**Background**

We sell battery toys and want a six-legged toy robot that walks and dances to music, for children of five and up. They will play with it indoors, on tables and smooth floors. They will also lean on it, twist it and hold it while it runs. We plan to sell 100,000 a year.

**Goals**

- One switch starts a tune, red eyes and a fixed dance: the legs step, the body twists at the waist and both arms swing.
- It takes a full stride every 1.0 to 1.5 seconds and walks forward. It must stay upright when switched off at any point of a stride.
- Each hand carries a pencil up to 8 mm thick, 10 g. The child can turn each hand, and it stays where it is put.
- One set of disposable cells lasts 2 hours, at 4.5 V and 1.4 W on average.

**Constraints**

- At most 180 mm tall. All moving parts stay within a circle of 180 mm.
- At most 400 g with cells.
- It survives a 70 N push down on top of the head, up to 12 mm behind the middle, and a twist of 0.34 N m on the waist and on each arm.
- Holding a leg or the body while it runs must do no damage.
- Toy standards EN 71-1, ASTM F963 and EN 62115 apply. The cells are reached only with a tool, the fastener stays with its cover, and a reversed cell makes no contact.
- Cells are a common household size: AA (at most 14.5 x 50.5 mm) or AAA (at most 10.5 x 44.5 mm).
- The factory cost is at most 6 US dollars without cells.
- Processes and suppliers are open.

# The design

**What a child's push does to one leg**

The legs work as two tripods: the front foot with the two rear side feet, then the rear foot with the two front side feet. The worst moment is a handover, when the front and rear feet are lowest and stand 60 mm before and behind the shaft. A push 12 mm behind the middle then puts 72 / 120 = 60 % of its force on the rear foot. That is 0.6 x 70 N plus 2 N of weight, or 44 N. Its leg leans 17 degrees, so its toe lies 25.2 x sin 17 = 7.4 mm outside its lower hinge. The upper hinge is 14 mm higher, and its link must hold 44 x 7.4 / 14 = 23 N. At one end of its stance the leg leans about 32 degrees under some 28 N, and the link then holds 28 x 13.4 / 14 = 27 N. These forces size the legs.

Walking is far lighter. At the 400 g limit each of three feet carries 1.3 N. Weight and a sliding foot (friction 0.5) together put about 2.3 N in a link.

**One motor for every movement**

A motor in each leg would give free choreography. Six small brushed motors of 23 g are 138 g, a third of the mass limit, before waist and arms are driven, and six motors with gearboxes would strain the cost aim too. One 130-size motor drives everything, and the dance is cut into gears and cranks.

A single eccentric on the main shaft could pull six radial links. Each leg would then run 60 degrees behind its neighbour, which makes a wave and not two tripods. So a sun gear turns six small cranks, one per leg, all 1 to 1. The end cranks turn the two right ones, which therefore run backward, and both sides stride forward. The throw is 3 mm for the side legs and 2 mm for front and rear.

Each crank pin drives an upper link whose slot runs on the hip's post. The radial part of the orbit swings the leg out and lifts it; the sideways part turns the hip.

**Speed and torque at the main shaft**

The motor gives 0.7 mN m at 4,000 rpm. Four stages of 10 to 30 teeth make 81 to 1, so the shaft turns at 49 rpm, a stride every 1.2 s. Three such stages would give 148 rpm, five only 16.

The motor is wound for 3 V, and the board pulses it to that average, so that fresh cells don't drive it faster. It takes 0.18 A running and 0.75 A stalled. So 24 % of its voltage is lost in the winding, and a stride of 1.5 s needs 0.24 + 0.76 x 1.2 / 1.5 = 85 % of 3 V. That is 2.55 V, or 0.85 V a cell, where an alkaline cell is nearly empty. A 4.5 V winding would need 3.8 V, and at 0.31 A three AAA cells sag below that. With lamps and tune a stalled motor draws up to 0.75 + 0.03 + 0.3 = 1.08 A in the speaker's pulses, and the plugs carry 1 A. So the board must limit the current, or the battery plug must be larger. Near the end the toy runs at 1.4 W / 2.55 V = 0.55 A, under the fuse's 0.75 A.

At 65 % efficiency the shaft gets 0.7 x 81 x 0.65 = 37 mN m. Three loaded cranks need about 3 x 2.3 N x 3 mm = 21 mN m, and I estimate 7 mN m for the waist.

A held leg must not strip teeth. The output gear therefore runs free on the shaft and drives a hub through six face teeth with 45-degree flanks, under a coil spring. The flanks alone hold 7.2 N x 4 mm = 29 mN m. Friction raises that, by my estimate to about 65 mN m. At 65 mN m the last tooth carries 65 / 7.5 = 8.7 N, about 23 MPa in acetal.

**Hips held at both ends**

A post fixed only in the deck would put at least 44 N x 23.5 mm = 1,034 N mm into a 1.5 mm floor. Instead each lower link has a 6 mm post with a pivot in the deck and another in a bottom plate, which hangs on six pillars between the legs. The pivots then see 28 N and 51 N, and the post about 24 MPa.

**Waist and arms**

A crank on the waist's own axis would carry the torso round instead of rocking it. So the waist crank stands 13.1 mm behind the main shaft, with a throw of 3.4 mm. Its pin runs in the slot of a yoke that carries the torso, and swings it 15 degrees each way. The hub has 25 teeth and the crank 27, so the twist drifts against the step and needs no timing.

Each arm has a 22.4 mm lever standing in a fork on the gearbox. As the torso twists, one arm rises and the other falls by 15 to 16 degrees. A pencil adds 10 g x 51 mm = 5 mN m at a shoulder, and the two arms' weights largely cancel at the waist.

Hands are stronger than the drive, so stops lie just beyond the swing; until a twist reaches them, crank pin and lever take it. At the waist two lugs share 0.34 N m at 28 mm radius, 6 N each. At a shoulder one lug takes 0.34 N m / 8.2 mm = 41 N.

A push on the head bends the yoke only until the torso has sunk 0.3 mm. Then it rests on the gearbox's collar.

The wrists turn by hand. An E-clip squeezes a 1 mm O-ring to 0.8 mm, which gives the friction.

A soft liner is glued into each claw's 12.6 mm ring. Four fins, about 1 mm thick and 10.4 mm wide, reach in from its wall and leave 4 mm free between them. A 6 mm pencil bends each fin by 0.8 mm, 3.7 mm from its root. At 3.5 MPa that takes 3 x 3.5 x 0.87 x 0.8 / 3.7³ = 0.14 N. With friction of 0.5 the four hold some 0.3 N, three times the pencil's weight of 0.1 N. An 8 mm pencil needs 8 + 2 x 1.1 = 10.2 mm, and the liner's wall leaves 10.4 mm.

**Cells in the backpack**

1.4 W at 4.5 V is 0.31 A, or 0.62 Ah in two hours, if the cells held 4.5 V. At a mean of some 1.2 V a cell it is 2.8 Wh / 3.6 V = 0.78 Ah, about all that an alkaline AAA cell gives at this current. Three AA cells would run longer, but add 34 g about 38 mm behind the shaft and move the centre of mass back by 3.5 mm.

Three AAA cells in a straight stack need 31.5 mm, and the backpack has 27.8 mm inside. Laid in a V they fit, and each comes straight out to the rear, the middle one first. Each plus button lies 0.5 mm behind a shoulder, so the flat end of a reversed cell can't reach it.

**Mouldings, and what they ask**

At 100,000 a year nearly every piece is injection moulded.

- Shells, base and upper links are ABS, with walls mostly of 1.3 to 1.6 mm and about a degree of draft. Helmet and torso part on the middle plane, so that neck, badge, crown and battery openings are open to the seam.
- Gears, cranks, gearbox, shoulder levers and lower links are acetal, for low friction and wear.
- The visor is smoked PC and the eye plate clear PS.
- The claw liners are TPU of 60 Shore A.
- The main shaft is cold headed with a rolled knurl. Turning would cut away the bar round its collar.
- Contacts are stamped brass, and springs are coiled.

All pivots are plain. One size of tapping screw, 2.3 x 8, does 34 jobs. Both choices serve the cost.

**Bought parts and wires**

I buy the motor, a 28 mm speaker, two red LEDs, a slide switch, plugs, steel axles, O-rings and clips. Switch, contacts and board sit on the battery box, so its wiring is finished on the bench. Motor and head plug in. The motor's leads pass a grip on the gearbox with a slack loop for the waist. The head's leads fold in the neck. No wire enters a limb.

**Assembly and service**

1. Build the clutch on its shaft, fill and close the gearbox, and lay on the yoke.
2. Build each arm, and glue a liner into its claw. Fit an arm and its lever to each torso half. Lay gearbox and battery box in the right half, plug in head and motor, and close the left half.
3. Screw on the head, then the base.
4. Turn the toy over. Cranks drop onto their stubs by timing marks, then come the links, crank cover and bottom plate.
5. Lay each leg shell over its links' pegs; a screwed foot shuts it.
6. Fit cells and door.

Everything below the deck comes off with one screwdriver.

**Check against the brief**

- Height: met, about 160 mm.
- Circle: met, about 152 mm, set by the turned claws.
- Mass: met on estimate, 287 to 328 g with cells.
- Stride: met with fresh cells, 1.2 s at the motor's rated speed. It slows once the cells give less than 3 V, and reaches 1.5 s at 2.55 V. Whether they still give that at the end of the two hours is to be tested.
- Walking forward and standing when stopped: to be tested. The nearest edge of a tripod is some 20 mm from the shaft, and I expect about 2 degrees of nodding. The centre of mass must still be worked out, and lie inside that edge throughout the stride. At the handover on the front and rear feet it can also rock sideways until a side foot touches.
- Tune, eyes, dance and one switch: to be tested. The switch cuts the supply, and the board's controller is to run tune, eyes and motor; its circuit and program are still to be made.
- Pencil: to be tested. In a bare ring of 12.6 mm it would lie loosely, and slide out when the child turns the claw flat. The liner holds a 6 mm pencil with three times its weight, by the sum above. Its grip on thin and thick pencils is to be tested, and also how far a pencil gripped by one end droops in the soft fins. It adds two small mouldings to the cost.
- Hands that stay put: to be tested, also with a pencil gripped by one end, as its weight then twists the wrist.
- Two hours at 1.4 W: to be tested; AAA capacity falls at this current, and a motor held at its speed draws more as the cells sag. If they fall short, it needs AA cells and a larger backpack.
- 70 N push: to be tested. The worked leg stresses stay near 25 MPa. A push can drive the cranks back through the clutch, and the stance then shifts.
- 0.34 N m twists: to be tested.
- Held leg or body: to be tested. The slip torque depends on friction and grease. On slippery teeth it nears 29 mN m, hardly above the 21 + 7 = 28 mN m that legs and waist need; the spring must then be stiffer.
- Tool-only door, captive screw, reversed cell: met by the geometry. A screw holds the door, its 2.3 mm thread is caught behind a 2 mm hole, and the plus buttons lie 0.5 mm deep. The full standards are to be tested, including finger gaps at the legs.
- Cost: not costed. One motor, plain pivots, moulded pieces and one screw size serve it, but quotes for parts, moulds and assembly must show the 6 dollars before release.

The base is open between the legs, so fluff can reach the cranks. That stays open: runs on a dusty floor must show whether the links' gaps need a guard, which isn't in the model yet.

design.py (build123d, millimetres) builds the pieces and their assembly, and ends with product, the parts list, where each made piece names the folder of its shop programs. Its other words: bodies: what moves as one, the first standing still; joins: how the copies of a body hold; joints: a tree, each at 0 in the pose drawn; flexible: thin and springy; loops: pins that close a linkage; couples: gears, screws, belts and cables; followers: pushed along until they touch; cables: drawn only; order: each copy with the way it comes from, and how far; show: about six seconds of the product at work; along: threaded on before the wire is fixed; pushed: stays until it is moved on; in_place: wound, tied or threaded where it sits; yearly: how many are made in a year; spec: the ratings, loads, sizes and flows of such a product; turn: leaves its place by turning; drives: what moves each axis; tools: tool points with their payload; balances: it walks, flies, swims or balances. Part 1 of 4:

FILE: design.py
"""A six-legged dancing toy. It faces -x; its left side is -y."""
import functools
import math
from bisect import bisect
from itertools import accumulate

from build123d import *


# Mouldings and screws
WALL, THIN_WALL = 1.6, 1.3
DRAFT, FINE_DRAFT, SHUT_DRAFT = 1.0, 0.6, 2.2  # shells; ribs, bosses and bores; edges along which the mould shuts
PLAY, TIGHT = 0.2, 0.08  # on the diameter of a moulded pivot, and of a press fit
LEAD_IN, LATCH_PLAY = 0.3, 0.15
SCREW_D, SCREW_L, SCREW_HEAD_D, SCREW_HEAD_H = 2.3, 8, 4.4, 1.9  # tapping screw 2.3 x 8
PILOT_D, PILOT_L, CLEAR_D, WELL_D, BOSS_D = 1.85, 7.5, 2.6, 4.8, 5.0
SEAM_SEAT, SPIGOT_D, SPIGOT_H = 2.8, 3.8, 1.0  # where a screw joins two halves: its head's depth, and the spigot round it

# Helmet, about the middle of the ears; a depth is a distance from the seam
HEAD_X, HEAD_Z = -4, 119.5
HELMET_WALL, RIM_WALL, RIM_ROUND = 1.5, 3.1, 1
# x, half width, top, widest line, bottom, fullness above, fullness below
HELMET_ROWS = [(-48, 35.5, 19.6, -2.5, -24.9, 3.8, 3.8), (-38, 35.8, 21, -2.3, -24.9, 3.7, 3.8), (-30, 36.4, 24.6, -2, -24.8, 3.2, 3.8),
               (-14, 37.7, 33, -1, -24.7, 2.5, 3.8), (0, 38.4, 38, 0, -24.7, 2.25, 3.8), (11, 37.6, 39.3, 1.5, -24.6, 2.15, 3.6)]
HELMET_BACK = 43.4
BROW_X, NOSE_X, CHIN_X, RIM_SWEEP = -44.6, -43.3, -37.4, 150  # the rim at the seam, and its radius in plan
HELMET_SCREW_R, EAR_PEG_D = 11, 5.3  # under the ears
EAR_D, EAR_SEAT, EAR_H, EAR_FLOOR, EAR_CAP_D, EAR_CAP_TOP = 34.6, 33, 8.6, 5.6, 25, 12.4  # heights count from the seat
EAR_HOOK_W, EAR_HOOK_T, EAR_BARB, EAR_CATCH, EAR_HUB = 5, 1.1, 0.5, 2.2, 1
EAR_GROOVE_L, EAR_GROOVE_W, EAR_GROOVE_ANGLE = 17, 4, 46
FIN_ANGLE, FIN_REACH, FIN_ROOT_W, FIN_TIP_W, FIN_UNDER, FIN_PEG_R = 44, 35.5, 16.5, 9.8, 3.8, 28
CROWN_D, CROWN_TOP, CROWN_TILT, CROWN_DEPTH = 33, 38, 12, 10
CROWN_TAB_W, CROWN_TAB_T, CROWN_TAB_L = 8, 1.4, 3
VISOR_W, VISOR_H, VISOR_Z, VISOR_X, VISOR_R = 63, 36.4, -2.4, -38.8, 80
VISOR_SEAT, VISOR_LIP, PANE_T = -29, 1, 1.3  # visor, eye plate and face plate lie on one another
EYE_PITCH, EYE_W, EYE_H, EYE_Z, EYE_RISE, EYE_RIBS, EYE_RIB_PITCH = 34, 15, 22, 1, 3, 13, 1.5
STUDS, STUD_D = [(-9.5, -11.5), (9.5, -11.5)], 3.6
LED_D, LED_BACK = 5, 4  # 5 mm lamps; their flanges lie this far behind the face plate
SPEAKER_X, SPEAKER_Z, SPEAKER_WEB, BAFFLE_T = 32, 1.5, 9.5, 1.6
SLIT_PITCH, SLIT_W, SLIT_LENGTHS = 3.4, 1.9, (6.5, 9, 10, 9, 6.5)  # sound slits to each side of the seam

# Torso and backpack, heights from the floor
TORSO_R, TORSO_TOP_R, TORSO_BOTTOM, TORSO_TOP = 31.1, 29, 50.5, 94.4
PACK_FRONT, PACK_KNEE, PACK_BACK, PACK_BOTTOM, PACK_HEEL, PACK_TOP, PACK_HALF = 16, 36.5, 49.5, 63, 69, 94, 30.5
PACK_GROOVE_X, PACK_GROOVE_Z, PACK_GROOVE_L, PACK_GROOVE_W, PACK_CORNER = 39.8, 80, 19.5, 6.4, 4.2
WEDGE_W, WEDGE_TOP, WEDGE_PEAK, WEDGE_FOOT, WEDGE_RISE = 30, 91.6, 73.6, 70.2, 6.8  # the hump on the battery door
BADGE_TOP, BADGE_BOTTOM, BADGE_TOP_W, BADGE_BOTTOM_W = 91.4, 81.2, 20.6, 15.4
BADGE_BACK, BADGE_WING_Y, BADGE_WING_Z, BADGE_WING_H = -22.85, 13, 88.4, 2.5
NECK_X, NECK_A, NECK_B, NECK_TOP, HEAD_SCREW_Z = -2, 17, 12, 109.8, 106.4  # an oval, to which the head is screwed from under each ear
PACK_SCREW = (23.5, 88.3)
WAIST_SCREW, NECK_SCREW = (26.6, 59.6), (-13, 102.8)
COLLAR_R, COLLAR_Z, COLLAR_T, COLLAR_LAP, COLLAR_PLAY = 29, 52.4, 1.6, 1.2, 0.3  # the gearbox's collar keeps the torso from tipping and lifting
WAIST_STOP, WAIST_LUG_W = 16.5, 4  # two lugs in notches of the collar stop the waist just past its swing
YOKE_Z, YOKE_T, YOKE_R, WING_X, WING_W, WING_Y, WING_GRIP = 70.4, 2.4, 7.6, 6, 8, 26, 5  # the torso rides on a yoke, which turns on the gearbox's turret

# Battery bay: three AAA cells (IEC LR03, 10.5 x 44.5 at most) lie crosswise, as AA cells don't fit the backpack
CELL_D, CELL_L, CELL_PITCH, CELL_STAGGER, CRADLE_R = 10.3, 44.3, 10.6, 50, 5.5  # they lie in a V, and each comes straight out to the rear
BAY_X, BAY_Y, BAY_Z, BAY_HALF = 35.3, -2.3, 78.4, 25  # the bay lies to the left, so that switch and screw have room beside it
CONTACT_T, CONTACT_R, CONTACT_TAG, TAG_R, TAG_HOLE = 0.4, 3.2, 7.5, 1.6, 1.5
BUTTON_D, BUTTON_H, BUTTON_GUARD = 1.7, 0.8, 0.5  # a plus button lies behind a shoulder, so that a reversed cell doesn't touch it
CELL_SPRING_D, CELL_SPRING_WIRE, CELL_SPRING_FREE = 4.2, 0.4, 6.7  # one at each minus end; it presses with 3 N
CELL_SPRING_L, BAY_SHOULDER = 2 * (BAY_HALF - CONTACT_T) - BUTTON_H - CELL_L, BAY_HALF - CONTACT_T - BUTTON_H - BUTTON_GUARD
BOX_FRONT, BOX_PLAY = BAY_X - CRADLE_R - THIN_WALL, 0.55
RIBBON_W, RIBBON_T, RIBBON_TAIL = 8, 0.15, 7
HATCH_TOP_X, HATCH_FOOT_X, HATCH_HALF, HATCH_TAPER, DOOR_PLAY = 45.1, 35, 27.9, 14, 0.15  # the door is the backpack's whole back and heel; its sides draw in, so that it can swing
DOOR_HOOK, TONGUE_Z, TONGUE_W, TONGUE_T = 1, 80.5, 15, 1.25
DOOR_SCREW_Y, DOOR_SCREW_Z, DOOR_SCREW_L, DOOR_THREAD_L, DOOR_WAIST_D = 25.4, 74.5, 12, 5, 1.7
SWITCH_Y, SWITCH_Z, SWITCH_TOP = 26.8, 84.5, 47.5
BOARD_L, BOARD_W, BOARD_T, BOARD_X, BOARD_Z, BOARD_HOLES = 42, 16.4, 1.2, 17.2, 83.2, [(-17.6, -4), (17.6, -4)]

# Arms, about the shoulder
SHOULDER_X, SHOULDER_Z, ARM_Y = -6.5, 87.7, 35.5  # ARM_Y: the seam between arm and cover
ARM_HALF, ELBOW_RISE, SHOULDER_RISE = 4.8, 6.8, 8
SHOULDER_R, ELBOW_X, ELBOW_Z, ELBOW_R = 10.5, -20.5, -3, 5.8
UPPER_ARM, UPPER_ARM_H = 188, 15  # its direction from the shoulder, and its height there
ELBOW_BEND = 13  # the forearm points inward; its sizes count as if it were straight
WRIST_X, WRIST_H, FOREARM_H, WRIST_D = -40, 14.5, 10, 4
CLAW_OUTLINE, CLAW_BORE, CLAW_W, CLAW_GAP = [(11.6, 4), (1.6, 11.6), (-7, 9.2), (-12, 2.4)], 12.6, 10.4, 3.8
CLAW_X = WRIST_X - CLAW_OUTLINE[0][0]
LINER_WALL, LINER_BRIM_D, LINER_BRIM_T, LINER_FREE, LINER_FIN_T = 1, 14.2, 0.8, 4, 1.1  # a soft liner in the claw's ring; its fins leave a circle free, and grip a pencil
CLAW_PEG_D, CLAW_PEG_L, CLAW_FILLET, WRIST_WALL = 6, 5.6, 0.6, 2.8  # the claw's peg runs under a strap at the wrist, and its thin end in a second wall
REAR_WALL_X, REAR_WALL_T = -29.6, 1.8
RING_CORD, RING_GAP, CLIP_GROOVE, CLIP_D, CLIP_T = 1, 0.8, 2.3, 6, 0.6  # behind that wall an E-clip squeezes an O-ring, which gives the friction
CLIP_X = REAR_WALL_X + REAR_WALL_T + RING_GAP
FOREARM_WINDOW_X, FOREARM_WINDOW_L, FOREARM_WINDOW_W, ELBOW_CREASE = -35.3, 4.6, 2.6, 0.9
ARM_DROOP = 5.5  # with the waist at the middle of its swing
HOOKS = [(1.4, 5.9, 0, 8, 2.8), (2.2, -5.4, 0, 8, 2.8)]  # x, y, z of the seam, way of the barb, length of its window
HOOK_T, HOOK_W, HOOK_BARB, HOOK_CATCH = 1.1, 2.4, 0.7, -3.5
ARM_DOWEL, ELBOW_SEAT, ELBOW_JOINT = (-5.4, -0.8), -2.7, -1.4  # a screw goes into the elbow from the inner side
JOURNAL_D, KEY_D, KEY_FLATS, KEY_L, SHOULDER_BOSS_D = 8.4, 7.4, 5.4, 3.4, 12
ARM_LUG_R, ARM_LUG_ANGLE, ARM_LUG_HALF, ARM_LUG_H = (7, 9.4), 335, 22, 3  # it meets its window's ends a degree past the swing
LEVER_Y, LEVER_L, LEVER_HUB_D, LEVER_HUB_L, LEVER_BALL_D, LEVER_NECK_D = 22.5, 22.4, 9.8, 5, 4, 2.5

# Base, heights from the floor
LEGS = 6
RIM_R, RIM_Z, BAND_Z, BOWL_R, BOWL_Z, DECK_Z, DECK_TOP = 36.1, 62, 51, 30.5, 36, 48.5, 50
PILLAR_R, PILLAR_D, PILLAR_FOOT, GUSSET_W, GUSSET_H, ARCH_R = 26.5, 6.4, 20.1, 2.6, 12, 2
PLATE_Z, PLATE_T, PLATE_R, PLATE_WALL_TOP, PLATE_LUG_TOP = 16.6, 1.6, 26.5, 21, 22.4
DISH_Z, DISH_R, DISH_FOOT_R = 12.6, 21.5, 20  # the dish that hangs from the bottom plate
HIP_R, LEG_R, KNEE_Z, ANKLE_Z = 29, 52.5, 43.7, 29.7  # knee: a leg's upper hinge; ankle: its lower hinge
POST_D, PIVOT_D, PEG_D, KNEE_PEG_REACH, ANKLE_PEG_REACH = 6, 4.4, 3, 8.3, 6.9  # pivots and pegs
HIP_BOSS_D, HIP_BOSS_Z, PIVOT_FLOOR, FUNNEL = 8.4, 46.6, 17.8, 1
LINK_W, LINK_H = 11, 5.2

# Leg drive: under the deck a sun gear turns six cranks, one for each leg
LEG_MODULE, UPPER_TEETH, LOWER_TEETH, LEG_FACE, MESH_PLAY = 0.6, 23, 20, 2.4, 0.15  # the teeth lie at two levels, and every pair runs 1 to 1
SIDE_THROW, END_THROW, LEG_PIN_D, LEG_HUB_D, LEG_DISC_D = 3, 2, 3.6, 8.8, 10.6
PAD_R, PAD_Z, STUB_D, STUB_L, MOUNTING_SEAT = 22.6, 47, 6.6, 4.2, 48.9  # the deck is thicker where it carries the cranks' stubs
LEG_GEAR_Z, LEG_GEAR_H = 41.2, 5.7
LINK_L, EYE_D, EYE_LOW, EYE_T, EYE_REACH = 40.1, 6.9, 37.7, 3.3, 11.2  # an upper link's eye reaches in under the gears
COVER_TOP, COVER_R, COVER_BRIM_R, COVER_SCREW_R, COVER_SCREW_ANGLES = 37.4, 21.3, 23.1, 20.6, (152, 332)

# Leg shell: x runs down the leg, z outward from its open side
LEG_SLOPE, ANKLE_U, ANKLE_V = 24, 15, 4.8  # slope: from upright, in the middle of its swing
LEG_PROFILE = [(-8.8, -1), (-8.6, 7), (-7.4, 12.4), (-4.6, 16.3), (1, 19.6), (9, 21), (20, 20.6), (29, 18.8), (38.5, 14.6), (43.2, 9.4), (44.6, 4), (44.9, -1)]
LEG_HALF, LEG_TAPER, LEG_SIDE = 12.2, 5.3, 3.5  # half width at x = 0; how each side leans in toward the toe, and outward
LEG_WALL = 1.4
LEG_WINDOWS, LEG_WINDOW_L, LEG_WINDOW_W = (1, 16), 4.2, 8.2
LEG_LINE, LEG_GROOVE, LEG_RIBS = 8.8, 29, (32.2, 34.6, 37)
TOE_W, TOE_X, TOE_V, TOE_R = 9.6, 40.2, 5, 5.6
TOE_CAP_R, TOE_CAP_LAP = 8, 1.4  # the shell laps over the toe in a curve
FOOT_SCREW_U, FOOT_SEAT, FOOT_UNDER, FOOT_HALF, FOOT_FLANGE, TOE_SEAT = 24, 9, 0.4, 8.5, 1.35, 7.4

# Gearbox, heights from the floor
MODULE, PINION_Z, WHEEL_Z, SHIFT = 0.5, 10, 30, 0.3  # four stages of 10 to 30 teeth give 81 to 1
HUB_TEETH, WAIST_TEETH = 25, 27  # the waist drifts through every phase of the step, and so needs no timing
CENTRES, WAIST_CENTRES, FACE, STAGE = 10.1, 13.1, 2.5, 3
AXLE_D, SHORT_AXLE, LONG_AXLE = 2, 10, 16
AXLE_FEET = (49.5, 51.9, 53, 56.9)  # of the three gears and the waist crank; each axle is trapped in blind holes
CASE_R, CASE_FLOOR, LID_Z, LID_TOP, TOWER_Z, TURRET_Z, TURRET_D, ROOF_T = 21.2, 51.5, 60.8, 62.4, 68.5, 74.8, 10.5, 1.5
FIRST_WHEEL_Z, CLUTCH_Z, LONG_GEAR_TOP = 52, 63.9, 67.2
MOTOR_R, MOTOR_ANGLE, IDLER_R = 17.5, 163, 11
CASE_SCREW_R, CLOSING_SCREWS, MOUNTING_SCREWS = 19.3, (103, 283), (43, 223)
GRIP_X, GRIP_Y, GRIP_Z = -7.5, -10.8, 77.6  # a slotted post on the lid grips the motor's leads
RATCHET_TEETH, RATCHET_H = 6, 0.7
CLUTCH_SPRING_D, CLUTCH_SPRING_WIRE, CLUTCH_SPRING_L, CLUTCH_SPRING_FREE, SPRING_SEAT_H = 6, 0.6, 5.5, 7.9, 1.5  # 7.2 N with the teeth lifted: it slips at about 65 mN m
# The main shaft steps down from its collar, so that no bore passes over the knurl: output gear, clutch hub, lower bearing, and a square for the sun gear
SHAFT_D, SHAFT_SEAT_D, SHAFT_FOOT_D, SHAFT_SQUARE = 4, 3.4, 3, 2.2
SHAFT_COLLAR_D, SHAFT_COLLAR_T, SHAFT_TOP = 6.8, 1.2, 77.2
SHAFT_BOTTOM, SHAFT_SQUARE_TOP, SHAFT_COLLAR_Z = LEG_GEAR_Z + 0.2, PAD_Z + 0.2, CLUTCH_Z + FACE + SPRING_SEAT_H + CLUTCH_SPRING_L
SHAFT_OUTLINE = [(0, SHAFT_BOTTOM), (SHAFT_FOOT_D / 2 - 0.5, SHAFT_BOTTOM), (SHAFT_FOOT_D / 2, SHAFT_BOTTOM + 0.8), (SHAFT_FOOT_D / 2, CLUTCH_Z - STAGE - 0.4), (SHAFT_SEAT_D / 2, CLUTCH_Z - STAGE),
                 (SHAFT_SEAT_D / 2, CLUTCH_Z), (SHAFT_D / 2, CLUTCH_Z), (SHAFT_D / 2, SHAFT_COLLAR_Z), (SHAFT_COLLAR_D / 2, SHAFT_COLLAR_Z), (SHAFT_COLLAR_D / 2, SHAFT_COLLAR_Z + SHAFT_COLLAR_T),
                 (SHAFT_D / 2, SHAFT_COLLAR_Z + SHAFT_COLLAR_T), (SHAFT_D / 2, SHAFT_TOP - LEAD_IN), (SHAFT_D / 2 - LEAD_IN, SHAFT_TOP), (0, SHAFT_TOP)]
SHAFT_KNURL = (CLUTCH_Z - STAGE, CLUTCH_Z - 0.2)  # under the clutch hub; it is rolled up to 3.6 but drawn smooth
WAIST_SWING, CRANK_D, CRANK_PIN_D, CRANK_TOP = 15, 9.8, 3, 70.2
MOTOR_D, MOTOR_FLATS, MOTOR_L, MOTOR_BOSS_D, MOTOR_SHAFT_L, MOTOR_HOLES, MOTOR_TAGS = 20.4, 15.4, 25.1, 6.15, 11.8, 12.4, 15.2  # size 130

# Bought units
SWITCH_L, SWITCH_W, SWITCH_H, SWITCH_LEVER, SWITCH_TRAVEL, SWITCH_PITCH = 8.5, 3.7, 3.5, 4, 2, 2.5
SPEAKER_D, SPEAKER_H, SPEAKER_RIM, SPEAKER_RIM_H, SPEAKER_TRAY, SPEAKER_FLOOR, SPEAKER_CUP = 28, 5, 2, 0.6, 2.6, 22, 13.5
PLUG_PITCH, SOCKET_W, SOCKET_H, PLUG_TOP, WIRE_D = 1.5, 3.5, 4.5, 5.6, 0.9  # JST ZH; 28 AWG
SOCKETS = {"Battery": (2, -11, -5.2), "Motor": (3, 10.3, -5.2), "Head": (6, 0, 5.4)}  # ways, and the place on the board

WAIST = 6  # the torso, from the middle of its swing
GEARBOX_TURN = -15  # the middle of the waist's swing, from the rear leg
SUN_TURN, PIN_ANGLES = 36, (189, -32, 212, -9, 152, 26)  # the leg drive, as one tripod hands over to the other; each crank takes the tooth nearest its angle


def sin(degrees):
    return math.sin(math.radians(degrees))


def cos(degrees):
    return math.cos(math.radians(degrees))


def tan(degrees):
    return math.tan(math.radians(degrees))


def polar(r, angle):
    return r * cos(angle), r * sin(angle)


def bearing(a, b):
    """The direction from a to b, in degrees."""
    return math.degrees(math.atan2(b[1] - a[1], b[0] - a[0]))


def meeting(a, ra, b, rb, side=1):
    """The point ra from a and rb from b, on the left (1) or right (-1) of the line from a to b."""
    d = math.dist(a, b)
    x, y = polar(ra, bearing(a, b) + side * math.degrees(math.acos((ra * ra + d * d - rb * rb) / (2 * ra * d))))
    return a[0] + x, a[1] + y


def pin(at, way, d, length, draft=FINE_DRAFT):
    """A round post or core pin: d across at its root, thinner toward its tip (thicker if draft is negative)."""
    plane = Plane(origin=at, z_dir=way)
    if not draft:
        return Solid.make_cylinder(d / 2, length, plane)
    return Solid.make_cone(d / 2, d / 2 - length * tan(draft), length, plane)


def pilot(at, way, length=PILOT_L):
    """The hole in which a tapping screw cuts its thread."""
    return pin(at, way, PILOT_D, length)


def hull(*circles):
    """The face that a band round these circles (x, y, r) encloses; they are given anticlockwise."""
    after = circles[1:] + circles[:1]
    normals = [bearing(a, b) - math.degrees(math.acos((a[2] - b[2]) / math.dist(a[:2], b[:2]))) for a, b in zip(circles, after)]
    on = lambda c, angle: Vector(c[0], c[1]) + Vector(*polar(c[2], angle))
    edges = []
    for k, (a, b) in enumerate(zip(circles, after)):
        turn = (normals[k] - normals[k - 1]) % 360
        edges += [Edge.make_three_point_arc(on(a, normals[k - 1]), on(a, normals[k - 1] + turn / 2), on(a, normals[k])), Edge.make_line(on(a, normals[k]), on(b, normals[k]))]
    return Face(Wire(edges))


def sector(radii, start, end):
    """A piece of a ring, between two angles."""
    inner, outer = ([Vector(*polar(r, angle)) for angle in (start, (start + end) / 2, end)] for r in radii)
    return Face(Wire([Edge.make_line(inner[0], outer[0]), Edge.make_three_point_arc(*outer), Edge.make_line(outer[2], inner[2]), Edge.make_three_point_arc(*reversed(inner))]))


def both_sides(*points):
    """An outline that is symmetric about the x axis, from the points of its upper side."""
    return [*[(x, -y) for x, y in points], *reversed(points)]


def turned(*points):
    """The solid that an outline of (radius, z) sweeps about z."""
    with BuildPart() as solid:
        with BuildSketch(Plane.XZ):
            Polygon(*points, align=None)
        revolve(axis=Axis.Z)
    return solid.part


def slab(x0, x1, z0, z1, root, tip, draft=FINE_DRAFT):
    """A block along -y, drawn from the depth root to the depth tip. It has these sizes at its root, and is thinner toward its tip (thicker if draft is negative)."""
    corners = lambda depth, less: Wire.make_polygon([(x0 + less, -depth, z0 + less), (x1 - less, -depth, z0 + less), (x1 - less, -depth, z1 - less), (x0 + less, -depth, z1 - less)])
    return Solid.make_loft([corners(root, 0), corners(tip, abs(tip - root) * tan(draft))], ruled=True)


def between(rows, x):
    """The row at x, on curves that pass through the rows and never overshoot them."""
    rates = [[(v - u) / (b[0] - a[0]) for u, v in zip(a, b)] for a, b in zip(rows, rows[1:])]
    slopes = [rates[0], *([2 * p * q / (p + q) if p * q > 0 else 0 for p, q in zip(a, b)] for a, b in zip(rates, rates[1:])), [1] + [0] * (len(rows[0]) - 1)]
    k = min(max(bisect([row[0] for row in rows], x) - 1, 0), len(rows) - 2)
    h = rows[k + 1][0] - rows[k][0]
    t = (x - rows[k][0]) / h
    return [(1 + 2 * t) * (1 - t) ** 2 * a + t * (1 - t) ** 2 * h * p + t * t * (3 - 2 * t) * b + t * t * (t - 1) * h * q for a, b, p, q in zip(rows[k], rows[k + 1], slopes[k], slopes[k + 1])]



KNEE_U, KNEE_V = ANKLE_U - (KNEE_Z - ANKLE_Z) * cos(LEG_SLOPE), ANKLE_V + (KNEE_Z - ANKLE_Z) * sin(LEG_SLOPE)
MOTOR_AT, MAIN_AT, CRANK_AT = polar(MOTOR_R, MOTOR_ANGLE), (0, 0), (WAIST_CENTRES, 0)
FIRST_AT = meeting(MAIN_AT, IDLER_R, MOTOR_AT, CENTRES)
SECOND_AT = meeting(MAIN_AT, IDLER_R, FIRST_AT, CENTRES)
THIRD_AT = meeting(MAIN_AT, CENTRES, SECOND_AT, CENTRES)
AXLES = (FIRST_AT, SECOND_AT, THIRD_AT, CRANK_AT)
EYES = [(side * EYE_PITCH / 2, EYE_Z - VISOR_Z) for side in (1, -1)]
CRANK_R = WAIST_CENTRES * sin(WAIST_SWING)
MOTOR = Location((*MOTOR_AT, LID_TOP), (0, 0, MOTOR_ANGLE + 90))  # its front face; the can stands up from it
CASE_SCREWS = [polar(CASE_SCREW_R, angle) for angle in CLOSING_SCREWS + MOUNTING_SCREWS]
CROWN = Location((0, 0, CROWN_TOP), (0, -CROWN_TILT, 0))
CELLS = [(BAY_X, BAY_Z + CELL_PITCH * sin(CELL_STAGGER)), (BAY_X + CELL_PITCH * cos(CELL_STAGGER), BAY_Z), (BAY_X, BAY_Z - CELL_PITCH * sin(CELL_STAGGER))]  # in the order of the circuit
PLUS_SIDES = (1, -1, 1)

# The sun turns the end cranks and the left ones; the end cranks turn the right ones, which so run the other way, and both sides stride forward.
# The front foot and the rear side feet make one tripod, the rear foot and the front side feet the other: 16 mm a turn, with 2 degrees of nodding.
END_CRANK_X = LEG_MODULE * LOWER_TEETH + MESH_PLAY
SIDE_CRANK_X, SIDE_CRANK_Y = meeting(MAIN_AT, LEG_MODULE * UPPER_TEETH + MESH_PLAY, (END_CRANK_X, 0), END_CRANK_X)
LEG_CRANKS = [(END_CRANK_X, 0), (SIDE_CRANK_X, SIDE_CRANK_Y), (-SIDE_CRANK_X, SIDE_CRANK_Y), (-END_CRANK_X, 0), (-SIDE_CRANK_X, -SIDE_CRANK_Y), (SIDE_CRANK_X, -SIDE_CRANK_Y)]
END_LEGS, LEFT_LEGS, RIGHT_LEGS = (0, 3), (4, 5), {1: 0, 2: 3}  # a right leg, and the end leg whose crank turns its own
COVER_SCREWS = [polar(COVER_SCREW_R, angle) for angle in COVER_SCREW_ANGLES]


def meshed(a, a_teeth, a_turn, b, b_teeth):
    """The turn of gear b that puts its gap on the tooth of gear a."""
    line = bearing(a, b)
    return line + 180 + ((line - a_turn) * a_teeth - 180) / b_teeth


def crank_turn(k):
    teeth = UPPER_TEETH if k in LEFT_LEGS else LOWER_TEETH
    driver, turn = (LEG_CRANKS[RIGHT_LEGS[k]], crank_turn(RIGHT_LEGS[k])) if k in RIGHT_LEGS else (MAIN_AT, SUN_TURN)
    turn = meshed(driver, teeth, turn, LEG_CRANKS[k], teeth)
    return turn + round((PIN_ANGLES[k] - turn) * teeth / 360) * 360 / teeth


def link_end(k, shaft=0):
    x, y = polar(END_THROW if k in END_LEGS else SIDE_THROW, crank_turn(k) + (shaft if k in RIGHT_LEGS else -shaft))
    return LEG_CRANKS[k][0] + x, LEG_CRANKS[k][1] + y


def leg_pose(k, shaft=0):
    """The hip's turn, the leg's swing outward and the upper link's rise, in degrees, and the knee in the leg's plane."""
    end, hip, ankle = link_end(k, shaft), polar(HIP_R, 360 / LEGS * k), (LEG_R - HIP_R, ANKLE_Z)
    eye, link = (-math.dist(end, hip), EYE_LOW + EYE_T / 2), (LINK_L, KNEE_Z - EYE_LOW - EYE_T / 2)
    knee = meeting(ankle, KNEE_Z - ANKLE_Z, eye, math.hypot(*link), -1)
    return (bearing(end, hip) - 360 / LEGS * k + 180) % 360 - 180, bearing(ankle, knee) - 90, bearing(eye, knee) - bearing((0, 0), link), knee


def forearm_place(side=-1):
    """The forearm on its left (-1) or right (1) arm."""
    return Location((ELBOW_X, 0, 0), (0, side * ELBOW_BEND, 0)) * Pos(-ELBOW_X, 0, 0)


def leg_places(k):
    """Lower link, leg and upper link of leg k on the base."""
    yaw, swing, rise, knee = leg_pose(k)
    hip = Location((*polar(HIP_R, 360 / LEGS * k), 0), (0, 0, 360 / LEGS * k + yaw))
    return (hip * Pos(0, 0, ANKLE_Z), hip * Location((LEG_R - HIP_R, 0, ANKLE_Z), (0, 90 - LEG_SLOPE - swing, 0)) * Pos(-ANKLE_U, 0, -ANKLE_V),
            hip * Location((knee[0], 0, knee[1]), (0, -rise, 0)))


def arm_swing(side, waist):
    """How far the waist lifts the left (-1) or right (1) arm."""
    return math.degrees(math.asin((SHOULDER_X - (SHOULDER_X + side * LEVER_Y * sin(waist)) / cos(waist)) / LEVER_L))


def at(place, x=0, y=0, z=0):
    return tuple((place * Pos(x, y, z)).position)


def way(place, x, y, z):
    return tuple((Vector(at(place, x, y, z)) - Vector(at(place))).normalized())


TORSO = Pos(0, 0, TOE_R - min(at(leg_places(k)[1], TOE_X, 0, TOE_V)[2] for k in range(LEGS)))
GEARBOX = TORSO * Rot(0, 0, -WAIST)
BASE = GEARBOX * Rot(0, 0, -GEARBOX_TURN)
HEAD = TORSO * Pos(HEAD_X, 0, HEAD_Z)
HIPS, SHINS, LINKS = zip(*([BASE * place for place in leg_places(k)] for k in range(LEGS)))
SHOULDERS = {side: TORSO * Location((SHOULDER_X, 0, SHOULDER_Z), (0, arm_swing(side, WAIST), 0)) for side in (-1, 1)}
ARMS = {side: SHOULDERS[side] * Location((0, side * ARM_Y, 0), (0, -ARM_DROOP, 0)) for side in (-1, 1)}
CRANK_TURN = WAIST + math.degrees(math.asin(WAIST_CENTRES * sin(WAIST) / CRANK_R))
MAIN_TURN = meshed(CRANK_AT, WAIST_TEETH, CRANK_TURN, MAIN_AT, HUB_TEETH)
THIRD_TURN = meshed(MAIN_AT, WHEEL_Z, MAIN_TURN, THIRD_AT, PINION_Z)
SECOND_TURN = meshed(THIRD_AT, WHEEL_Z, THIRD_TURN, SECOND_AT, PINION_Z)
FIRST_TURN = meshed(SECOND_AT, WHEEL_Z, SECOND_TURN, FIRST_AT, PINION_Z)
MOTOR_TURN = meshed(FIRST_AT, WHEEL_Z, FIRST_TURN, MOTOR_AT, PINION_Z)


# ---------------------------------------------------------------- Outer forms; each gives the room inside as well

def helmet_section(x, half, top, mid, bottom, above, below, past, lean):
    """Half a section, from the seam on top round the left side to the seam below. Top and bottom lean in from the seam, for draft."""
    fine = []
    for k in range(401):
        high, fullness = (top - mid, above) if k <= 200 else (bottom - mid, below)
        y = (half + past) * abs(sin(k * 0.45)) ** (2 / fullness) * (0 < k < 400)
        fine.append(Vector(x, past - y, mid + (high - math.copysign(lean * y, high)) * abs(cos(k * 0.45))))
    run = [0, *accumulate((b - a).length for a, b in zip(fine, fine[1:]))]
    spots = [(bisect(run, s := run[-1] * k / 14) - 1, s) for k in range(1, 14)]
    points = [fine[0], *(fine[i] + (fine[i + 1] - fine[i]) * ((s - run[i]) / (run[i + 1] - run[i])) for i, s in spots), fine[-1]]
    ways = [Vector(0, way, -lean).normalized() * (run[-1] / 14) for way in (-1, 1)]
    return Wire([Edge.make_spline(points, ways, parameters=list(range(15)), scale=False), Edge.make_line(points[-1], points[0])])


@functools.cache
def helmet_form(walls=0.0):
    """The left half of the helmet, less so many walls; a room reaches past the seam and the rim."""
    sections, past, front, dome = [], 1.0 * bool(walls), HELMET_ROWS[0][0], HELMET_ROWS[-1][0]
    for k in range(12):
        x = front - 2 * past + (dome - front + 2 * past) * k / 11
        _, half, top, mid, bottom, above, below = between(HELMET_ROWS, x)
        wall = walls * between([(front - 2, RIM_WALL), (CHIN_X, RIM_WALL), (VISOR_SEAT + 4, HELMET_WALL), (dome, HELMET_WALL)], x)[1]
        slope = between(HELMET_ROWS, x + 0.5)[2] - between(HELMET_ROWS, x - 0.5)[2]
        sections.append(helmet_section(x, half - wall, top - wall * math.hypot(1, slope), mid, bottom + wall, above, below, past, tan(DRAFT)))
    for angle in (9, 18, 27, 36, 45, 54, 63, 72, 80, 86):  # the dome at the back
        size, low = cos(angle), (1 - sin(angle) ** 2.6) ** 0.46
        fullness = [2 + (n - 2) * size ** 2 for n in (above, below)]
        sections.append(helmet_section(dome + (HELMET_BACK - dome - wall) * sin(angle), (half - wall) * size, mid + (top - wall - mid) * size, mid,
                                       mid + (bottom + wall - mid) * low, *fullness, past, tan(DRAFT) / max(size, 0.3)))
    return Solid.make_loft(sections)


def before_rim(back=0.0):
    """All that lies in front of the helmet's rim, which curves back toward the chin and the cheeks."""
    top, bottom, wires = HELMET_ROWS[0][2], HELMET_ROWS[0][4], []
    for y in (3, -12, -27, -42):
        shift = back - y * tan(3) + y * y / (2 * RIM_SWEEP)
        edge = [Vector(x + shift, y, z) for x, z in ((BROW_X - 0.4, top + 12), (BROW_X, top), (NOSE_X, -5), (CHIN_X, bottom), (CHIN_X + 6, bottom - 9))]
        far = [Vector(-70, y, edge[-1].Z), Vector(-70, y, edge[0].Z)]
        wires.append(Wire([Edge.make_spline(edge), *Wire.make_polygon([edge[-1], *far, edge[0]], close=False).edges()]))
    return Solid.make_loft(wires)


def pack_outline(less):
    with BuildSketch() as outline:
        Polygon((PACK_FRONT, PACK_BOTTOM), (PACK_KNEE, PACK_BOTTOM), (PACK_BACK, PACK_HEEL), (PACK_BACK, PACK_TOP), (PACK_FRONT, PACK_TOP), align=None)
        fillet(outline.vertices().group_by(Axis.X)[0], 5.5)
        fillet(outline.vertices().filter_by_position(Axis.X, PACK_KNEE - 1, PACK_BACK + 1).filter_by_position(Axis.Y, 0, PACK_HEEL + 1), 4)
        fillet(outline.vertices().group_by(Axis.X)[-1].sort_by(Axis.Y)[-1], PACK_CORNER)
        if less:
            offset(amount=-less)
    return outline.sketch


@functools.cache
def torso_form(walls=0.0):
    """The left half of torso and backpack, less so many walls; a room reaches past the seam and the waist."""
    wall, past = walls * WALL, 1.0 * bool(walls)
    with BuildPart() as pack:
        with BuildSketch(Plane.XZ.offset(-past)):
            add(pack_outline(wall))
        extrude(amount=PACK_HALF - wall + past, taper=FINE_DRAFT)
        if wall < 1:
            fillet(pack.faces().sort_by(Axis.Y)[0].edges(), 1.8 - wall)
    with BuildPart() as form:
        with BuildSketch(Plane.XZ) as side:
            Polygon((0, TORSO_BOTTOM - 2), (TORSO_R - wall, TORSO_BOTTOM - 2), (TORSO_R - wall, RIM_Z), (TORSO_TOP_R - wall, TORSO_TOP - wall + 0.3), (0, TORSO_TOP - wall + 0.3), align=None)
            fillet(side.vertices().group_by(Axis.Y)[-1].sort_by(Axis.X)[-1], 3 - wall)
        revolve(axis=Axis.Z)
        add(slab(-40, 40, TORSO_BOTTOM - 10, TORSO_TOP - wall, -past, 40), mode=Mode.INTERSECT)
        add(pack.part)
    return form.part


def leg_half(x, less=0.0):
    return LEG_HALF - less - x * tan(LEG_TAPER)


@functools.cache
def leg_form(walls=0.0):
    """The leg shell, less so many walls: its profile, drawn in toward the flat sides."""
    wall, wires = walls * LEG_WALL, []
    profile = Edge.make_spline([(x, 0, z) for x, z in LEG_PROFILE])
    places = [k / 20 for k in range(21)]
    for across, drop in ((-1, 5.2), (-0.84, 2.7), (-0.62, 0.9), (-0.3, 0.15), (0, 0), (0.3, 0.15), (0.62, 0.9), (0.84, 2.7), (1, 5.2)):
        points = []
        for t in places:
            inward = profile.tangent_at(t).cross(Vector(0, -1, 0))
            p = profile.position_at(t) + inward * (wall * (1 - 0.3 * across ** 4) + drop * (0.4 + 0.6 * abs(inward.Z)))
            z = p.Z if 0 < t < 1 else -1 - bool(walls)
            points.append(Vector(p.X, across * (leg_half(p.X, wall) - z * tan(LEG_SIDE)), z))
        wires.append(Wire([Edge.make_spline(points, parameters=places), Edge.make_line(points[-1], points[0])]))
    return Solid.make_loft(wires)


def under_leg(lift=0.0):
    """All that lies under the leg shell's rim: it is notched for the upper link, and rounded at the toe."""
    with BuildPart() as under:
        with BuildSketch(Plane.XZ) as side:
            Polygon((-30, -20), (70, -20), (70, 4.5 + lift), (LEG_PROFILE[-1][0] - 0.2, 4.5 + lift), (TOE_X + 1, lift), (-3.2, lift), (-4.6, 8.4 + lift), (-30, 8.4 + lift), align=None)
            fillet(side.vertices().filter_by_position(Axis.Y, lift - 1, lift + 1), 3.5)
        extrude(amount=40, both=True)
    return under.part


def arm_form(less=0.0, wrist=WRIST_X):
    """The left arm with its cover, z outward; with less, the room inside, which ends at wrist."""
    def forearm(inset):
        high, low = WRIST_H / 2 - less - inset, FOREARM_H / 2 - less - inset
        return Wire.make_polygon([(x, ELBOW_Z + y) for x, y in both_sides((wrist, high + (high - low) * (WRIST_X - wrist) / (ELBOW_X - WRIST_X)), (ELBOW_X, low))])

    def upper_arm(inset):
        return Wire.make_polygon(both_sides((4, UPPER_ARM_H / 2 - less - inset), (19, FOREARM_H / 2 - 0.6 - less - inset))).rotate(Axis.Z, UPPER_ARM)

    elbow = lambda inset: Pos(ELBOW_X, ELBOW_Z) * Wire.make_circle(ELBOW_R - less - inset)
    shoulder = lambda inset: Wire.make_circle(SHOULDER_R - less - inset)
    with BuildPart() as form:
        for outline, rise, bevel in ((forearm, ARM_HALF, 1.4), (upper_arm, ARM_HALF + 0.7, 1.4), (elbow, ELBOW_RISE, 0.7), (shoulder, SHOULDER_RISE, 1.5)):
            levels = [(0, 0)]
            for way, high, edge in ((-1, ARM_HALF - less, 0.7 - 0.5 * less), (1, rise - less, bevel - 0.5 * less)):
                levels += [(way * (high - edge), 0.15), (way * high, 0.15 + edge)] if edge > 0.3 else [(way * high, 0.15)]
            limb = Solid.make_loft([Pos(0, 0, z) * outline(inset) for z, inset in sorted(levels)], ruled=True)
            add(forearm_place() * limb if outline is forearm else limb)
    return form.part


def inside_seam():
    """All on the body's side of the seam between the left arm and its cover."""
    with BuildPart() as side:
        with BuildSketch(Plane.XZ):
            Polygon((ELBOW_X - 60, -60), (60, -60), (60, 0), (ELBOW_X, 0), (ELBOW_X - 60, -60 * tan(ELBOW_BEND)), align=None)
        extrude(amount=60, both=True)
    return side.part


# ---------------------------------------------------------------- Head

IN, OUT, UP, DOWN = (0, 1, 0), (0, -1, 0), (0, 0, 1), (0, 0, -1)  # IN and OUT hold for a left half


def helmet_screws():
    return [polar(HELMET_SCREW_R, 90 + 120 * k) for k in range(3)]


def well(x, z, floor, wider=0.0):
    """The well through which a screw goes into a half, from its floor outward."""
    return pin((x, -floor, z), OUT, WELL_D + wider, 45, -FINE_DRAFT)


def seam_holes(x, z, left, deep=PILOT_L):
    """What a screw across the seam takes out of its boss: socket and clearance on the left, the pilot on the right."""
    if left:
        return [pin((x, 0, z), OUT, SPIGOT_D + 0.15, SPIGOT_H + 0.2), pin((x, 0, z), OUT, CLEAR_D, SEAM_SEAT, 0), well(x, z, SEAM_SEAT)]
    return [pilot((x, SPIGOT_H, z), OUT, SPIGOT_H + deep)]


def spigot(x, z):
    return Location((x, 0, z), (-90, 0, 0)) * turned((0, 0), (SPIGOT_D / 2, 0), (SPIGOT_D / 2, SPIGOT_H - LEAD_IN), (SPIGOT_D / 2 - LEAD_IN, SPIGOT_H), (0, SPIGOT_H))


def helmet_openings():
    """Crown, neck and sound slits, all open to the seam."""
    with BuildPart() as neck:
        with BuildSketch(Plane.XY.offset(HELMET_ROWS[0][4] - 2)):
            with Locations((NECK_X - HEAD_X, 0)):
                Ellipse(NECK_A + 0.15, NECK_B + 0.15)
        extrude(amount=6)
    slits = [slab(SPEAKER_X + 5, HELMET_BACK + 2, z - SLIT_W / 2, z + SLIT_W / 2, -1, length, SHUT_DRAFT)
             for k, length in enumerate(SLIT_LENGTHS) for z in [SPEAKER_Z + SLIT_PITCH * (k - 2)]]
    return [CROWN * pin((0, 0, -CROWN_DEPTH - 2), UP, CROWN_D + 0.2, CROWN_DEPTH + 5, 0), neck.part, *slits]


def helmet_half(left):
    neck = (NECK_X - HEAD_X, HEAD_SCREW_Z - HEAD_Z)
    with BuildPart() as room:
        add(helmet_form(1))
        add(pin((0, -40, 0), IN, EAR_D + 4, 40 - EAR_SEAT + HELMET_WALL, DRAFT), mode=Mode.SUBTRACT)  # floor of the ear's seat
        add([pin((x, -EAR_SEAT, z), IN, WELL_D + 3.2, EAR_SEAT) for x, z in helmet_screws()], mode=Mode.SUBTRACT)
        add([pin((0, -EAR_SEAT, 0), IN, BOSS_D, 4), pin((neck[0], -EAR_SEAT, neck[1]), IN, WELL_D + 3, EAR_SEAT - NECK_B - 0.05)], mode=Mode.SUBTRACT)
        add(slab(neck[0] - 0.8, neck[0] + 0.8, HELMET_ROWS[0][4], HELMET_SCREW_R, EAR_SEAT, NECK_B + 0.4), mode=Mode.SUBTRACT)  # a web takes a push on the head to the neck's screw
        with BuildPart(mode=Mode.SUBTRACT):  # two ribs, between which visor, eye plate and face plate stand
            add([slab(x, x + 1.85, -40, 40, 37, -1) for x in (VISOR_SEAT - 1.93, VISOR_SEAT + 3 * PANE_T + 0.08)])
            with BuildSketch(Plane.YZ.offset(VISOR_SEAT - 3)):
                add(hull((-(VISOR_W - VISOR_H) / 2, VISOR_Z, VISOR_H / 2 + 0.15), (5, VISOR_Z, VISOR_H / 2 + 0.4)))
            extrude(amount=10, mode=Mode.SUBTRACT)
        with BuildPart(mode=Mode.SUBTRACT):  # socket for the crown cap's tab
            add(CROWN * slab(-CROWN_TAB_W / 2 - 1.6, CROWN_TAB_W / 2 + 1.6, -CROWN_DEPTH - 1.6, 2, 32, CROWN_D / 2 - 2))
            add(CROWN * slab(-CROWN_TAB_W / 2 - 0.2, CROWN_TAB_W / 2 + 0.2, -CROWN_DEPTH - 0.15, CROWN_TAB_T - CROWN_DEPTH + 0.15, CROWN_D / 2 - 2, 24), mode=Mode.SUBTRACT)
        with BuildPart(mode=Mode.SUBTRACT):  # a baffle parts the cone's front from its back, and two notched webs hold the speaker's gasket on it
            add(slab(SPEAKER_X - 0.2, SPEAKER_X - 0.2 + BAFFLE_T, -40, 40, SPEAKER_D - 2, -1))
            add([slab(SPEAKER_X - 4, SPEAKER_X + 0.6, z - 0.8, z + 0.8, 32, 8.2) for z in (SPEAKER_Z - SPEAKER_WEB, SPEAKER_Z + SPEAKER_WEB)])
            add(pin((SPEAKER_X - 1.2, 0, SPEAKER_Z), (1, 0, 0), SPEAKER_D + 0.2, 1.2, 0), mode=Mode.SUBTRACT)
            add(pin((SPEAKER_X, 0, SPEAKER_Z), (1, 0, 0), SPEAKER_D - 2 * SPEAKER_RIM, BAFFLE_T, 0), mode=Mode.SUBTRACT)
    with BuildPart() as half:
        add(helmet_form())
        add(before_rim(), mode=Mode.SUBTRACT)
        fillet(half.faces().sort_by(Axis.X)[0].edges().sort_by(Axis.Y)[0], RIM_ROUND)
        add(room.part, mode=Mode.SUBTRACT)
        add(helmet_openings(), mode=Mode.SUBTRACT)
        add(pin((0, -EAR_SEAT, 0), OUT, EAR_D + 0.2, 10, -DRAFT), mode=Mode.SUBTRACT)  # the ear's seat
        add(pin((0, -EAR_SEAT, 0), OUT, BOSS_D, EAR_FLOOR - 1.5))
        add(pilot((0, 1.5 - EAR_SEAT - EAR_FLOOR, 0), IN, 9), mode=Mode.SUBTRACT)
        add([well(*neck, NECK_B + WALL), pin((neck[0], -NECK_B, neck[1]), OUT, CLEAR_D, WALL, 0)], mode=Mode.SUBTRACT)
        if left:  # a peg backs the fin
            x, z = polar(FIN_PEG_R, FIN_ANGLE)
            add(pin((x, -28.3, z), OUT, 3.2, EAR_SEAT + FIN_UNDER - 28.4, DRAFT) - helmet_form(0.5))
        else:
            add([spigot(x, z) for x, z in helmet_screws()])
            add([well(x, z, SCREW_L - 1) for x, z in helmet_screws()], mode=Mode.SUBTRACT)
        add([hole for x, z in helmet_screws() for hole in seam_holes(x, z, left)], mode=Mode.SUBTRACT)
        if not left:
            mirror(about=Plane.XZ, mode=Mode.REPLACE)
    return half.part


def make_helmet_left():
    return helmet_half(True)


def make_helmet_right():
    return helmet_half(False)


def make_visor():
    """z points forward from the back of its lip."""
    apex = VISOR_SEAT + PANE_T - VISOR_X
    with BuildPart() as visor:
        for less, mode in ((0, Mode.ADD), (PANE_T + 0.1, Mode.SUBTRACT)):
            with BuildPart(mode=mode):
                with BuildSketch():
                    SlotOverall(VISOR_W - 2 * less, VISOR_H - 2 * less)
                extrude(amount=apex + 2, taper=DRAFT)
                with Locations(Location((0, 5, apex - VISOR_R), (0, 90, 0))):
                    Sphere(VISOR_R - less, mode=Mode.INTERSECT)
                if not less:
                    with BuildSketch():
                        SlotOverall(VISOR_W + 2 * VISOR_LIP, VISOR_H + 2 * VISOR_LIP)
                    extrude(amount=PANE_T, taper=DRAFT)
        with BuildSketch(Plane.XY.offset(apex - 1.5)):  # the tab under the brow
            with Locations((0, VISOR_H / 2 - 3.6)):
                Trapezoid(10.6, 6.4, 80, rotation=180)
        extrude(amount=1.7, taper=5)
    return visor.part

def make_eye_plate():
    """z points forward from its back."""
    with BuildPart() as plate:
        with BuildSketch():
            SlotOverall(VISOR_W + 2 * VISOR_LIP, VISOR_H + 2 * VISOR_LIP)
        extrude(amount=PANE_T, taper=DRAFT)
        with BuildSketch(Plane.XY.offset(PANE_T)):  # a rim centres it in the visor
            for less, mode in ((PANE_T + 0.2, Mode.ADD), (PANE_T + 1.1, Mode.SUBTRACT)):
                SlotOverall(VISOR_W - 2 * less, VISOR_H - 2 * less, mode=mode)
            with Locations(*[(side * (VISOR_W / 4 + 8), VISOR_H / 2) for side in (-1, 1)]):  # it leaves room for the lenses
                Rectangle(VISOR_W / 2, VISOR_H, mode=Mode.SUBTRACT)
        extrude(amount=1.2)
        for less, mode in ((0, Mode.ADD), (PANE_T, Mode.SUBTRACT)):  # two hollow lenses
            with BuildSketch(Plane.XY.offset(PANE_T - less)):
                with Locations(*EYES):
                    SlotOverall(EYE_H - 2 * less, EYE_W - 2 * less, rotation=90)
            extrude(amount=EYE_RISE, taper=5, mode=mode)
        with BuildSketch(Plane.XY.offset(PANE_T + EYE_RISE)):  # their ribs
            for k in range(EYE_RIBS):
                y = EYE_RIB_PITCH * (k - EYE_RIBS // 2)
                with Locations(*[(x, z + y) for x, z in EYES]):
                    Rectangle(2 * math.sqrt((EYE_W / 2 - 0.6) ** 2 - max(abs(y) + 0.5 - (EYE_H - EYE_W) / 2, 0) ** 2), 1)
        extrude(amount=0.3, taper=35)
        add([pin((x, y, 0), UP, STUD_D + PLAY, PANE_T) for x, y in STUDS], mode=Mode.SUBTRACT)
    return plate.part


def make_face_plate():
    """It darkens the face and carries the lamps; z points forward from its back."""
    with BuildPart() as plate:
        with BuildSketch():
            SlotOverall(VISOR_W + 2 * VISOR_LIP, VISOR_H + 2 * VISOR_LIP)
        extrude(amount=PANE_T, taper=DRAFT)
        add([pin((x, y, PANE_T), UP, STUD_D, PANE_T + 0.4, 3) for x, y in STUDS])  # they place it on the eye plate
        add([pin((x, y, 0), DOWN, LED_D + 2.6, LED_BACK) for x, y in EYES])  # sockets for the lamps
        add([pin((x, y, -LED_BACK), UP, LED_D + 0.14, LED_BACK + PANE_T) for x, y in EYES], mode=Mode.SUBTRACT)
        add([pin((x, y, 0), UP, STUD_D - 2, PANE_T + 0.4, 3) for x, y in STUDS], mode=Mode.SUBTRACT)
    return plate.part


def crown_dome(d, lower):
    """The helmet's own surface over a disc of d, so much lower."""
    with BuildPart() as dome:
        add(pin((0, 0, -CROWN_DEPTH - (d < CROWN_D - 1)), UP, d, CROWN_DEPTH + 5))
        add(Pos(0, 0, -lower) * CROWN.inverse() * helmet_form(), mode=Mode.INTERSECT)
        mirror(about=Plane.XZ)
    return dome.part


def make_crown_cap():
    with BuildPart() as cap:
        add(crown_dome(CROWN_D, -0.15))
        with BuildSketch(Plane.XY.offset(-CROWN_DEPTH)):
            Rectangle(CROWN_TAB_W, CROWN_D + 2 * CROWN_TAB_L)
        extrude(amount=CROWN_TAB_T, taper=DRAFT)
        add(crown_dome(CROWN_D - 2.8, WALL), mode=Mode.SUBTRACT)
        with BuildPart(mode=Mode.SUBTRACT):  # an angled groove
            with BuildSketch(Plane.XY.offset(2)):
                Polygon((-10.5, 3.6), (-10.5, 0.6), (6.5, -5.8), (9.5, -5.8), (9.5, 6.4), (6.7, 6.4), (6.7, -2.6), align=None)
            extrude(amount=8, dir=DOWN)
            add(crown_dome(CROWN_D - 4, 0.4), mode=Mode.SUBTRACT)
    return cap.part


def ear_ring(finned):
    """z points out from the seat."""
    r, bore = EAR_D / 2, EAR_CAP_D / 2
    with BuildPart() as ring:
        with BuildSketch(Plane.XZ) as section:
            Polygon((0, EAR_FLOOR - 1.5), (bore + 1.35, EAR_FLOOR - 1.5), (bore + 1.45, EAR_H - 1.5), (r - 1.65, EAR_H - 1.5), (r - 1.5, 0.05), (r - 0.07, 0.05), (r, FIN_UNDER),
                    (r - 0.1, EAR_H), (bore, EAR_H), (bore, EAR_FLOOR), (bore - 2.5, EAR_FLOOR), (4, EAR_FLOOR + EAR_HUB), (0, EAR_FLOOR + EAR_HUB), align=None)
            fillet(section.vertices().group_by(Axis.Y)[-1].sort_by(Axis.X)[-1], 1.3)
        revolve(axis=Axis.Z)
        with BuildPart():  # ledges for the cap's hooks
            add(turned((bore + 0.02, EAR_CATCH), (bore + 1.3, EAR_CATCH), (bore + 1.35, EAR_FLOOR - 1.5), (bore, EAR_FLOOR - 1.5)))
            Box(EAR_HOOK_W + 2, EAR_D, 2 * EAR_H, mode=Mode.INTERSECT)
        Hole(CLEAR_D / 2)
        with BuildSketch(Plane.XY.offset(EAR_FLOOR)):  # windows for the cap's hooks
            Circle(bore)
            Rectangle(EAR_HOOK_W + 0.4, EAR_D, mode=Mode.INTERSECT)
            Circle(bore - EAR_HOOK_T - EAR_BARB - 0.3, mode=Mode.SUBTRACT)
        extrude(amount=-1.5, mode=Mode.SUBTRACT)
        if finned:
            for x, y in helmet_screws()[1:]:  # hollow pegs stand in two of the screws' wells, and take a twist on the fin
                add(pin((x, y, EAR_FLOOR - 1.5), DOWN, EAR_PEG_D, EAR_FLOOR))
                add(pin((x, y, -1.5), UP, EAR_PEG_D - 2.3, EAR_FLOOR), mode=Mode.SUBTRACT)
            with BuildPart():
                with BuildSketch(Plane.XY.offset(FIN_UNDER)) as fin:
                    Polygon((12, -FIN_ROOT_W / 2), (FIN_REACH, -FIN_TIP_W / 2), (FIN_REACH, FIN_TIP_W / 2), (12, FIN_ROOT_W / 2), align=None, rotation=FIN_ANGLE)
                    fillet(fin.vertices().sort_by_distance((0, 0, 0))[-2:], 1.4)
                extrude(amount=5, taper=6)
                face = Plane(Rot(0, 0, FIN_ANGLE) * Location((r, 0, FIN_UNDER + 3.6), (0, 4, 0)))  # it thins toward its tip
                split(bisect_by=face, keep=Keep.BOTTOM)
                with BuildSketch(face):
                    with Locations((5, 0)):
                        SlotOverall(6.5, 3.2)
                extrude(amount=-0.8, taper=10, mode=Mode.SUBTRACT)
                with BuildSketch(face.offset(-0.8)):  # a rectangular stud in the slot
                    with Locations((5.4, 0)):
                        Rectangle(2.2, 1.7)
                extrude(amount=0.7, taper=10)
                Cylinder(r - 1, 30, mode=Mode.SUBTRACT)
    return ring.part


def make_ear_ring_left():
    return ear_ring(True)


def make_ear_ring_right():
    return ear_ring(False)


def ear_dome(lower):
    r = EAR_CAP_D / 2 - 0.05
    with BuildPart() as dome:
        with BuildSketch(Plane.XZ):
            with BuildLine():
                Polyline((0, EAR_CAP_TOP), (0, EAR_FLOOR), (r, EAR_FLOOR), (r, EAR_H))
                RadiusArc((r, EAR_H), (r - 1.6, EAR_H + 2.1), -2.4)
                TangentArc((0, EAR_CAP_TOP), (r - 1.6, EAR_H + 2.1), tangent=(1, 0))
            make_face()
        revolve(axis=Axis.Z)
    return Pos(0, 0, -lower) * dome.part


def ear_slits():
    """They free the ear cap's two hooks from its skirt."""
    return [Rot(-90, 0, 0) * slab(x, x + 1.3, -EAR_D / 2, EAR_D / 2, EAR_FLOOR, EAR_H - 0.3, 3) for x in (-EAR_HOOK_W / 2 - 1.3, EAR_HOOK_W / 2)]


def ear_cap(grooved):
    r, catch = EAR_CAP_D / 2 - 0.05, EAR_CATCH - LATCH_PLAY
    with BuildPart() as cap:
        add(ear_dome(0))
        add(ear_dome(1.7) & pin((0, 0, EAR_FLOOR), UP, 2 * (r - EAR_HOOK_T), 8, DRAFT), mode=Mode.SUBTRACT)
        add(ear_slits(), mode=Mode.SUBTRACT)
        with BuildPart():
            add(turned((r - EAR_HOOK_T, EAR_FLOOR), (r - EAR_HOOK_T + 0.06, catch - 1.4), (r - 0.2, catch - 1.4), (r + EAR_BARB, catch - 0.2), (r + EAR_BARB, catch), (r, catch), (r, EAR_FLOOR)))
            Box(EAR_HOOK_W, EAR_D, 2 * EAR_H, mode=Mode.INTERSECT)
        if grooved:
            with BuildPart(mode=Mode.SUBTRACT):
                with BuildSketch(Plane.XY.offset(EAR_H)):
                    SlotOverall(EAR_GROOVE_L, EAR_GROOVE_W, rotation=EAR_GROOVE_ANGLE)
                extrude(amount=5)
                add(ear_dome(0.6), mode=Mode.SUBTRACT)
    return cap.part


def make_ear_cap_left():
    return ear_cap(True)


def make_ear_cap_right():
    return ear_cap(False)


# ---------------------------------------------------------------- Torso

def neck_oval(more, z0, z1):
    with BuildPart() as oval:
        with BuildSketch(Plane.XY.offset(z0)):
            with Locations((NECK_X, 0)):
                Ellipse(NECK_A + more, NECK_B + more)
        extrude(amount=z1 - z0)
    return oval.part


def badge_outline(more, x0, x1):
    """The badge's outline, drawn through the chest."""
    # Its top and bottom lean in from the seam, so that the torso's moulds shut on a slope
    top, bottom = BADGE_TOP_W / 2 + more, BADGE_BOTTOM_W / 2 + more
    high, low = BADGE_TOP + more - top * tan(SHUT_DRAFT), BADGE_BOTTOM - more + bottom * tan(SHUT_DRAFT)
    with BuildPart() as outline:
        with BuildSketch(Plane.YZ.offset(x0)) as front:
            Polygon((-bottom, low), (0, BADGE_BOTTOM - more), (bottom, low), (top, high), (0, BADGE_TOP + more), (-top, high), align=None)
            fillet([v for v in front.vertices() if abs(v.X) > 1 and v.Y < BADGE_BOTTOM + 1], 1.5 + more)
        extrude(amount=x1 - x0)
    return outline.part


def hatch(less=0.0):
    """The left half of the opening for the battery door."""
    half, knee = HATCH_HALF - less, PACK_BACK - WALL - 0.5
    with BuildPart() as opening:
        with BuildSketch(Plane.XZ):
            Polygon((HATCH_FOOT_X + less, PACK_BOTTOM - 3), (PACK_BACK + 12, PACK_BOTTOM - 3), (PACK_BACK + 12, PACK_TOP + 3), (HATCH_TOP_X + less, PACK_TOP + 3), (HATCH_TOP_X + less, BAY_Z), (HATCH_FOOT_X + less, BAY_Z), align=None)
        extrude(amount=PACK_HALF, taper=SHUT_DRAFT)
        with BuildSketch():
            Polygon(*both_sides((PACK_FRONT, half - (knee - PACK_FRONT) * tan(HATCH_TAPER)), (knee, half), (PACK_BACK + 12, half)), align=None)
        extrude(amount=PACK_TOP + 5, mode=Mode.INTERSECT)
    return opening.part


def torso_openings():
    """Badge and battery hatch, both open to the seam."""
    return [badge_outline(0.12, -TORSO_R - 2, BADGE_BACK - 1.85), hatch()]


def below_waist(inner):
    """All under the torso's lower rim, from this radius outward; the rim is a cone, for draft."""
    rim = lambda r: (r, TORSO_BOTTOM + (r - COLLAR_R + COLLAR_LAP) * tan(9))
    return turned((inner, TORSO_BOTTOM - 8), (TORSO_R + 1, TORSO_BOTTOM - 8), rim(TORSO_R + 1), rim(inner))
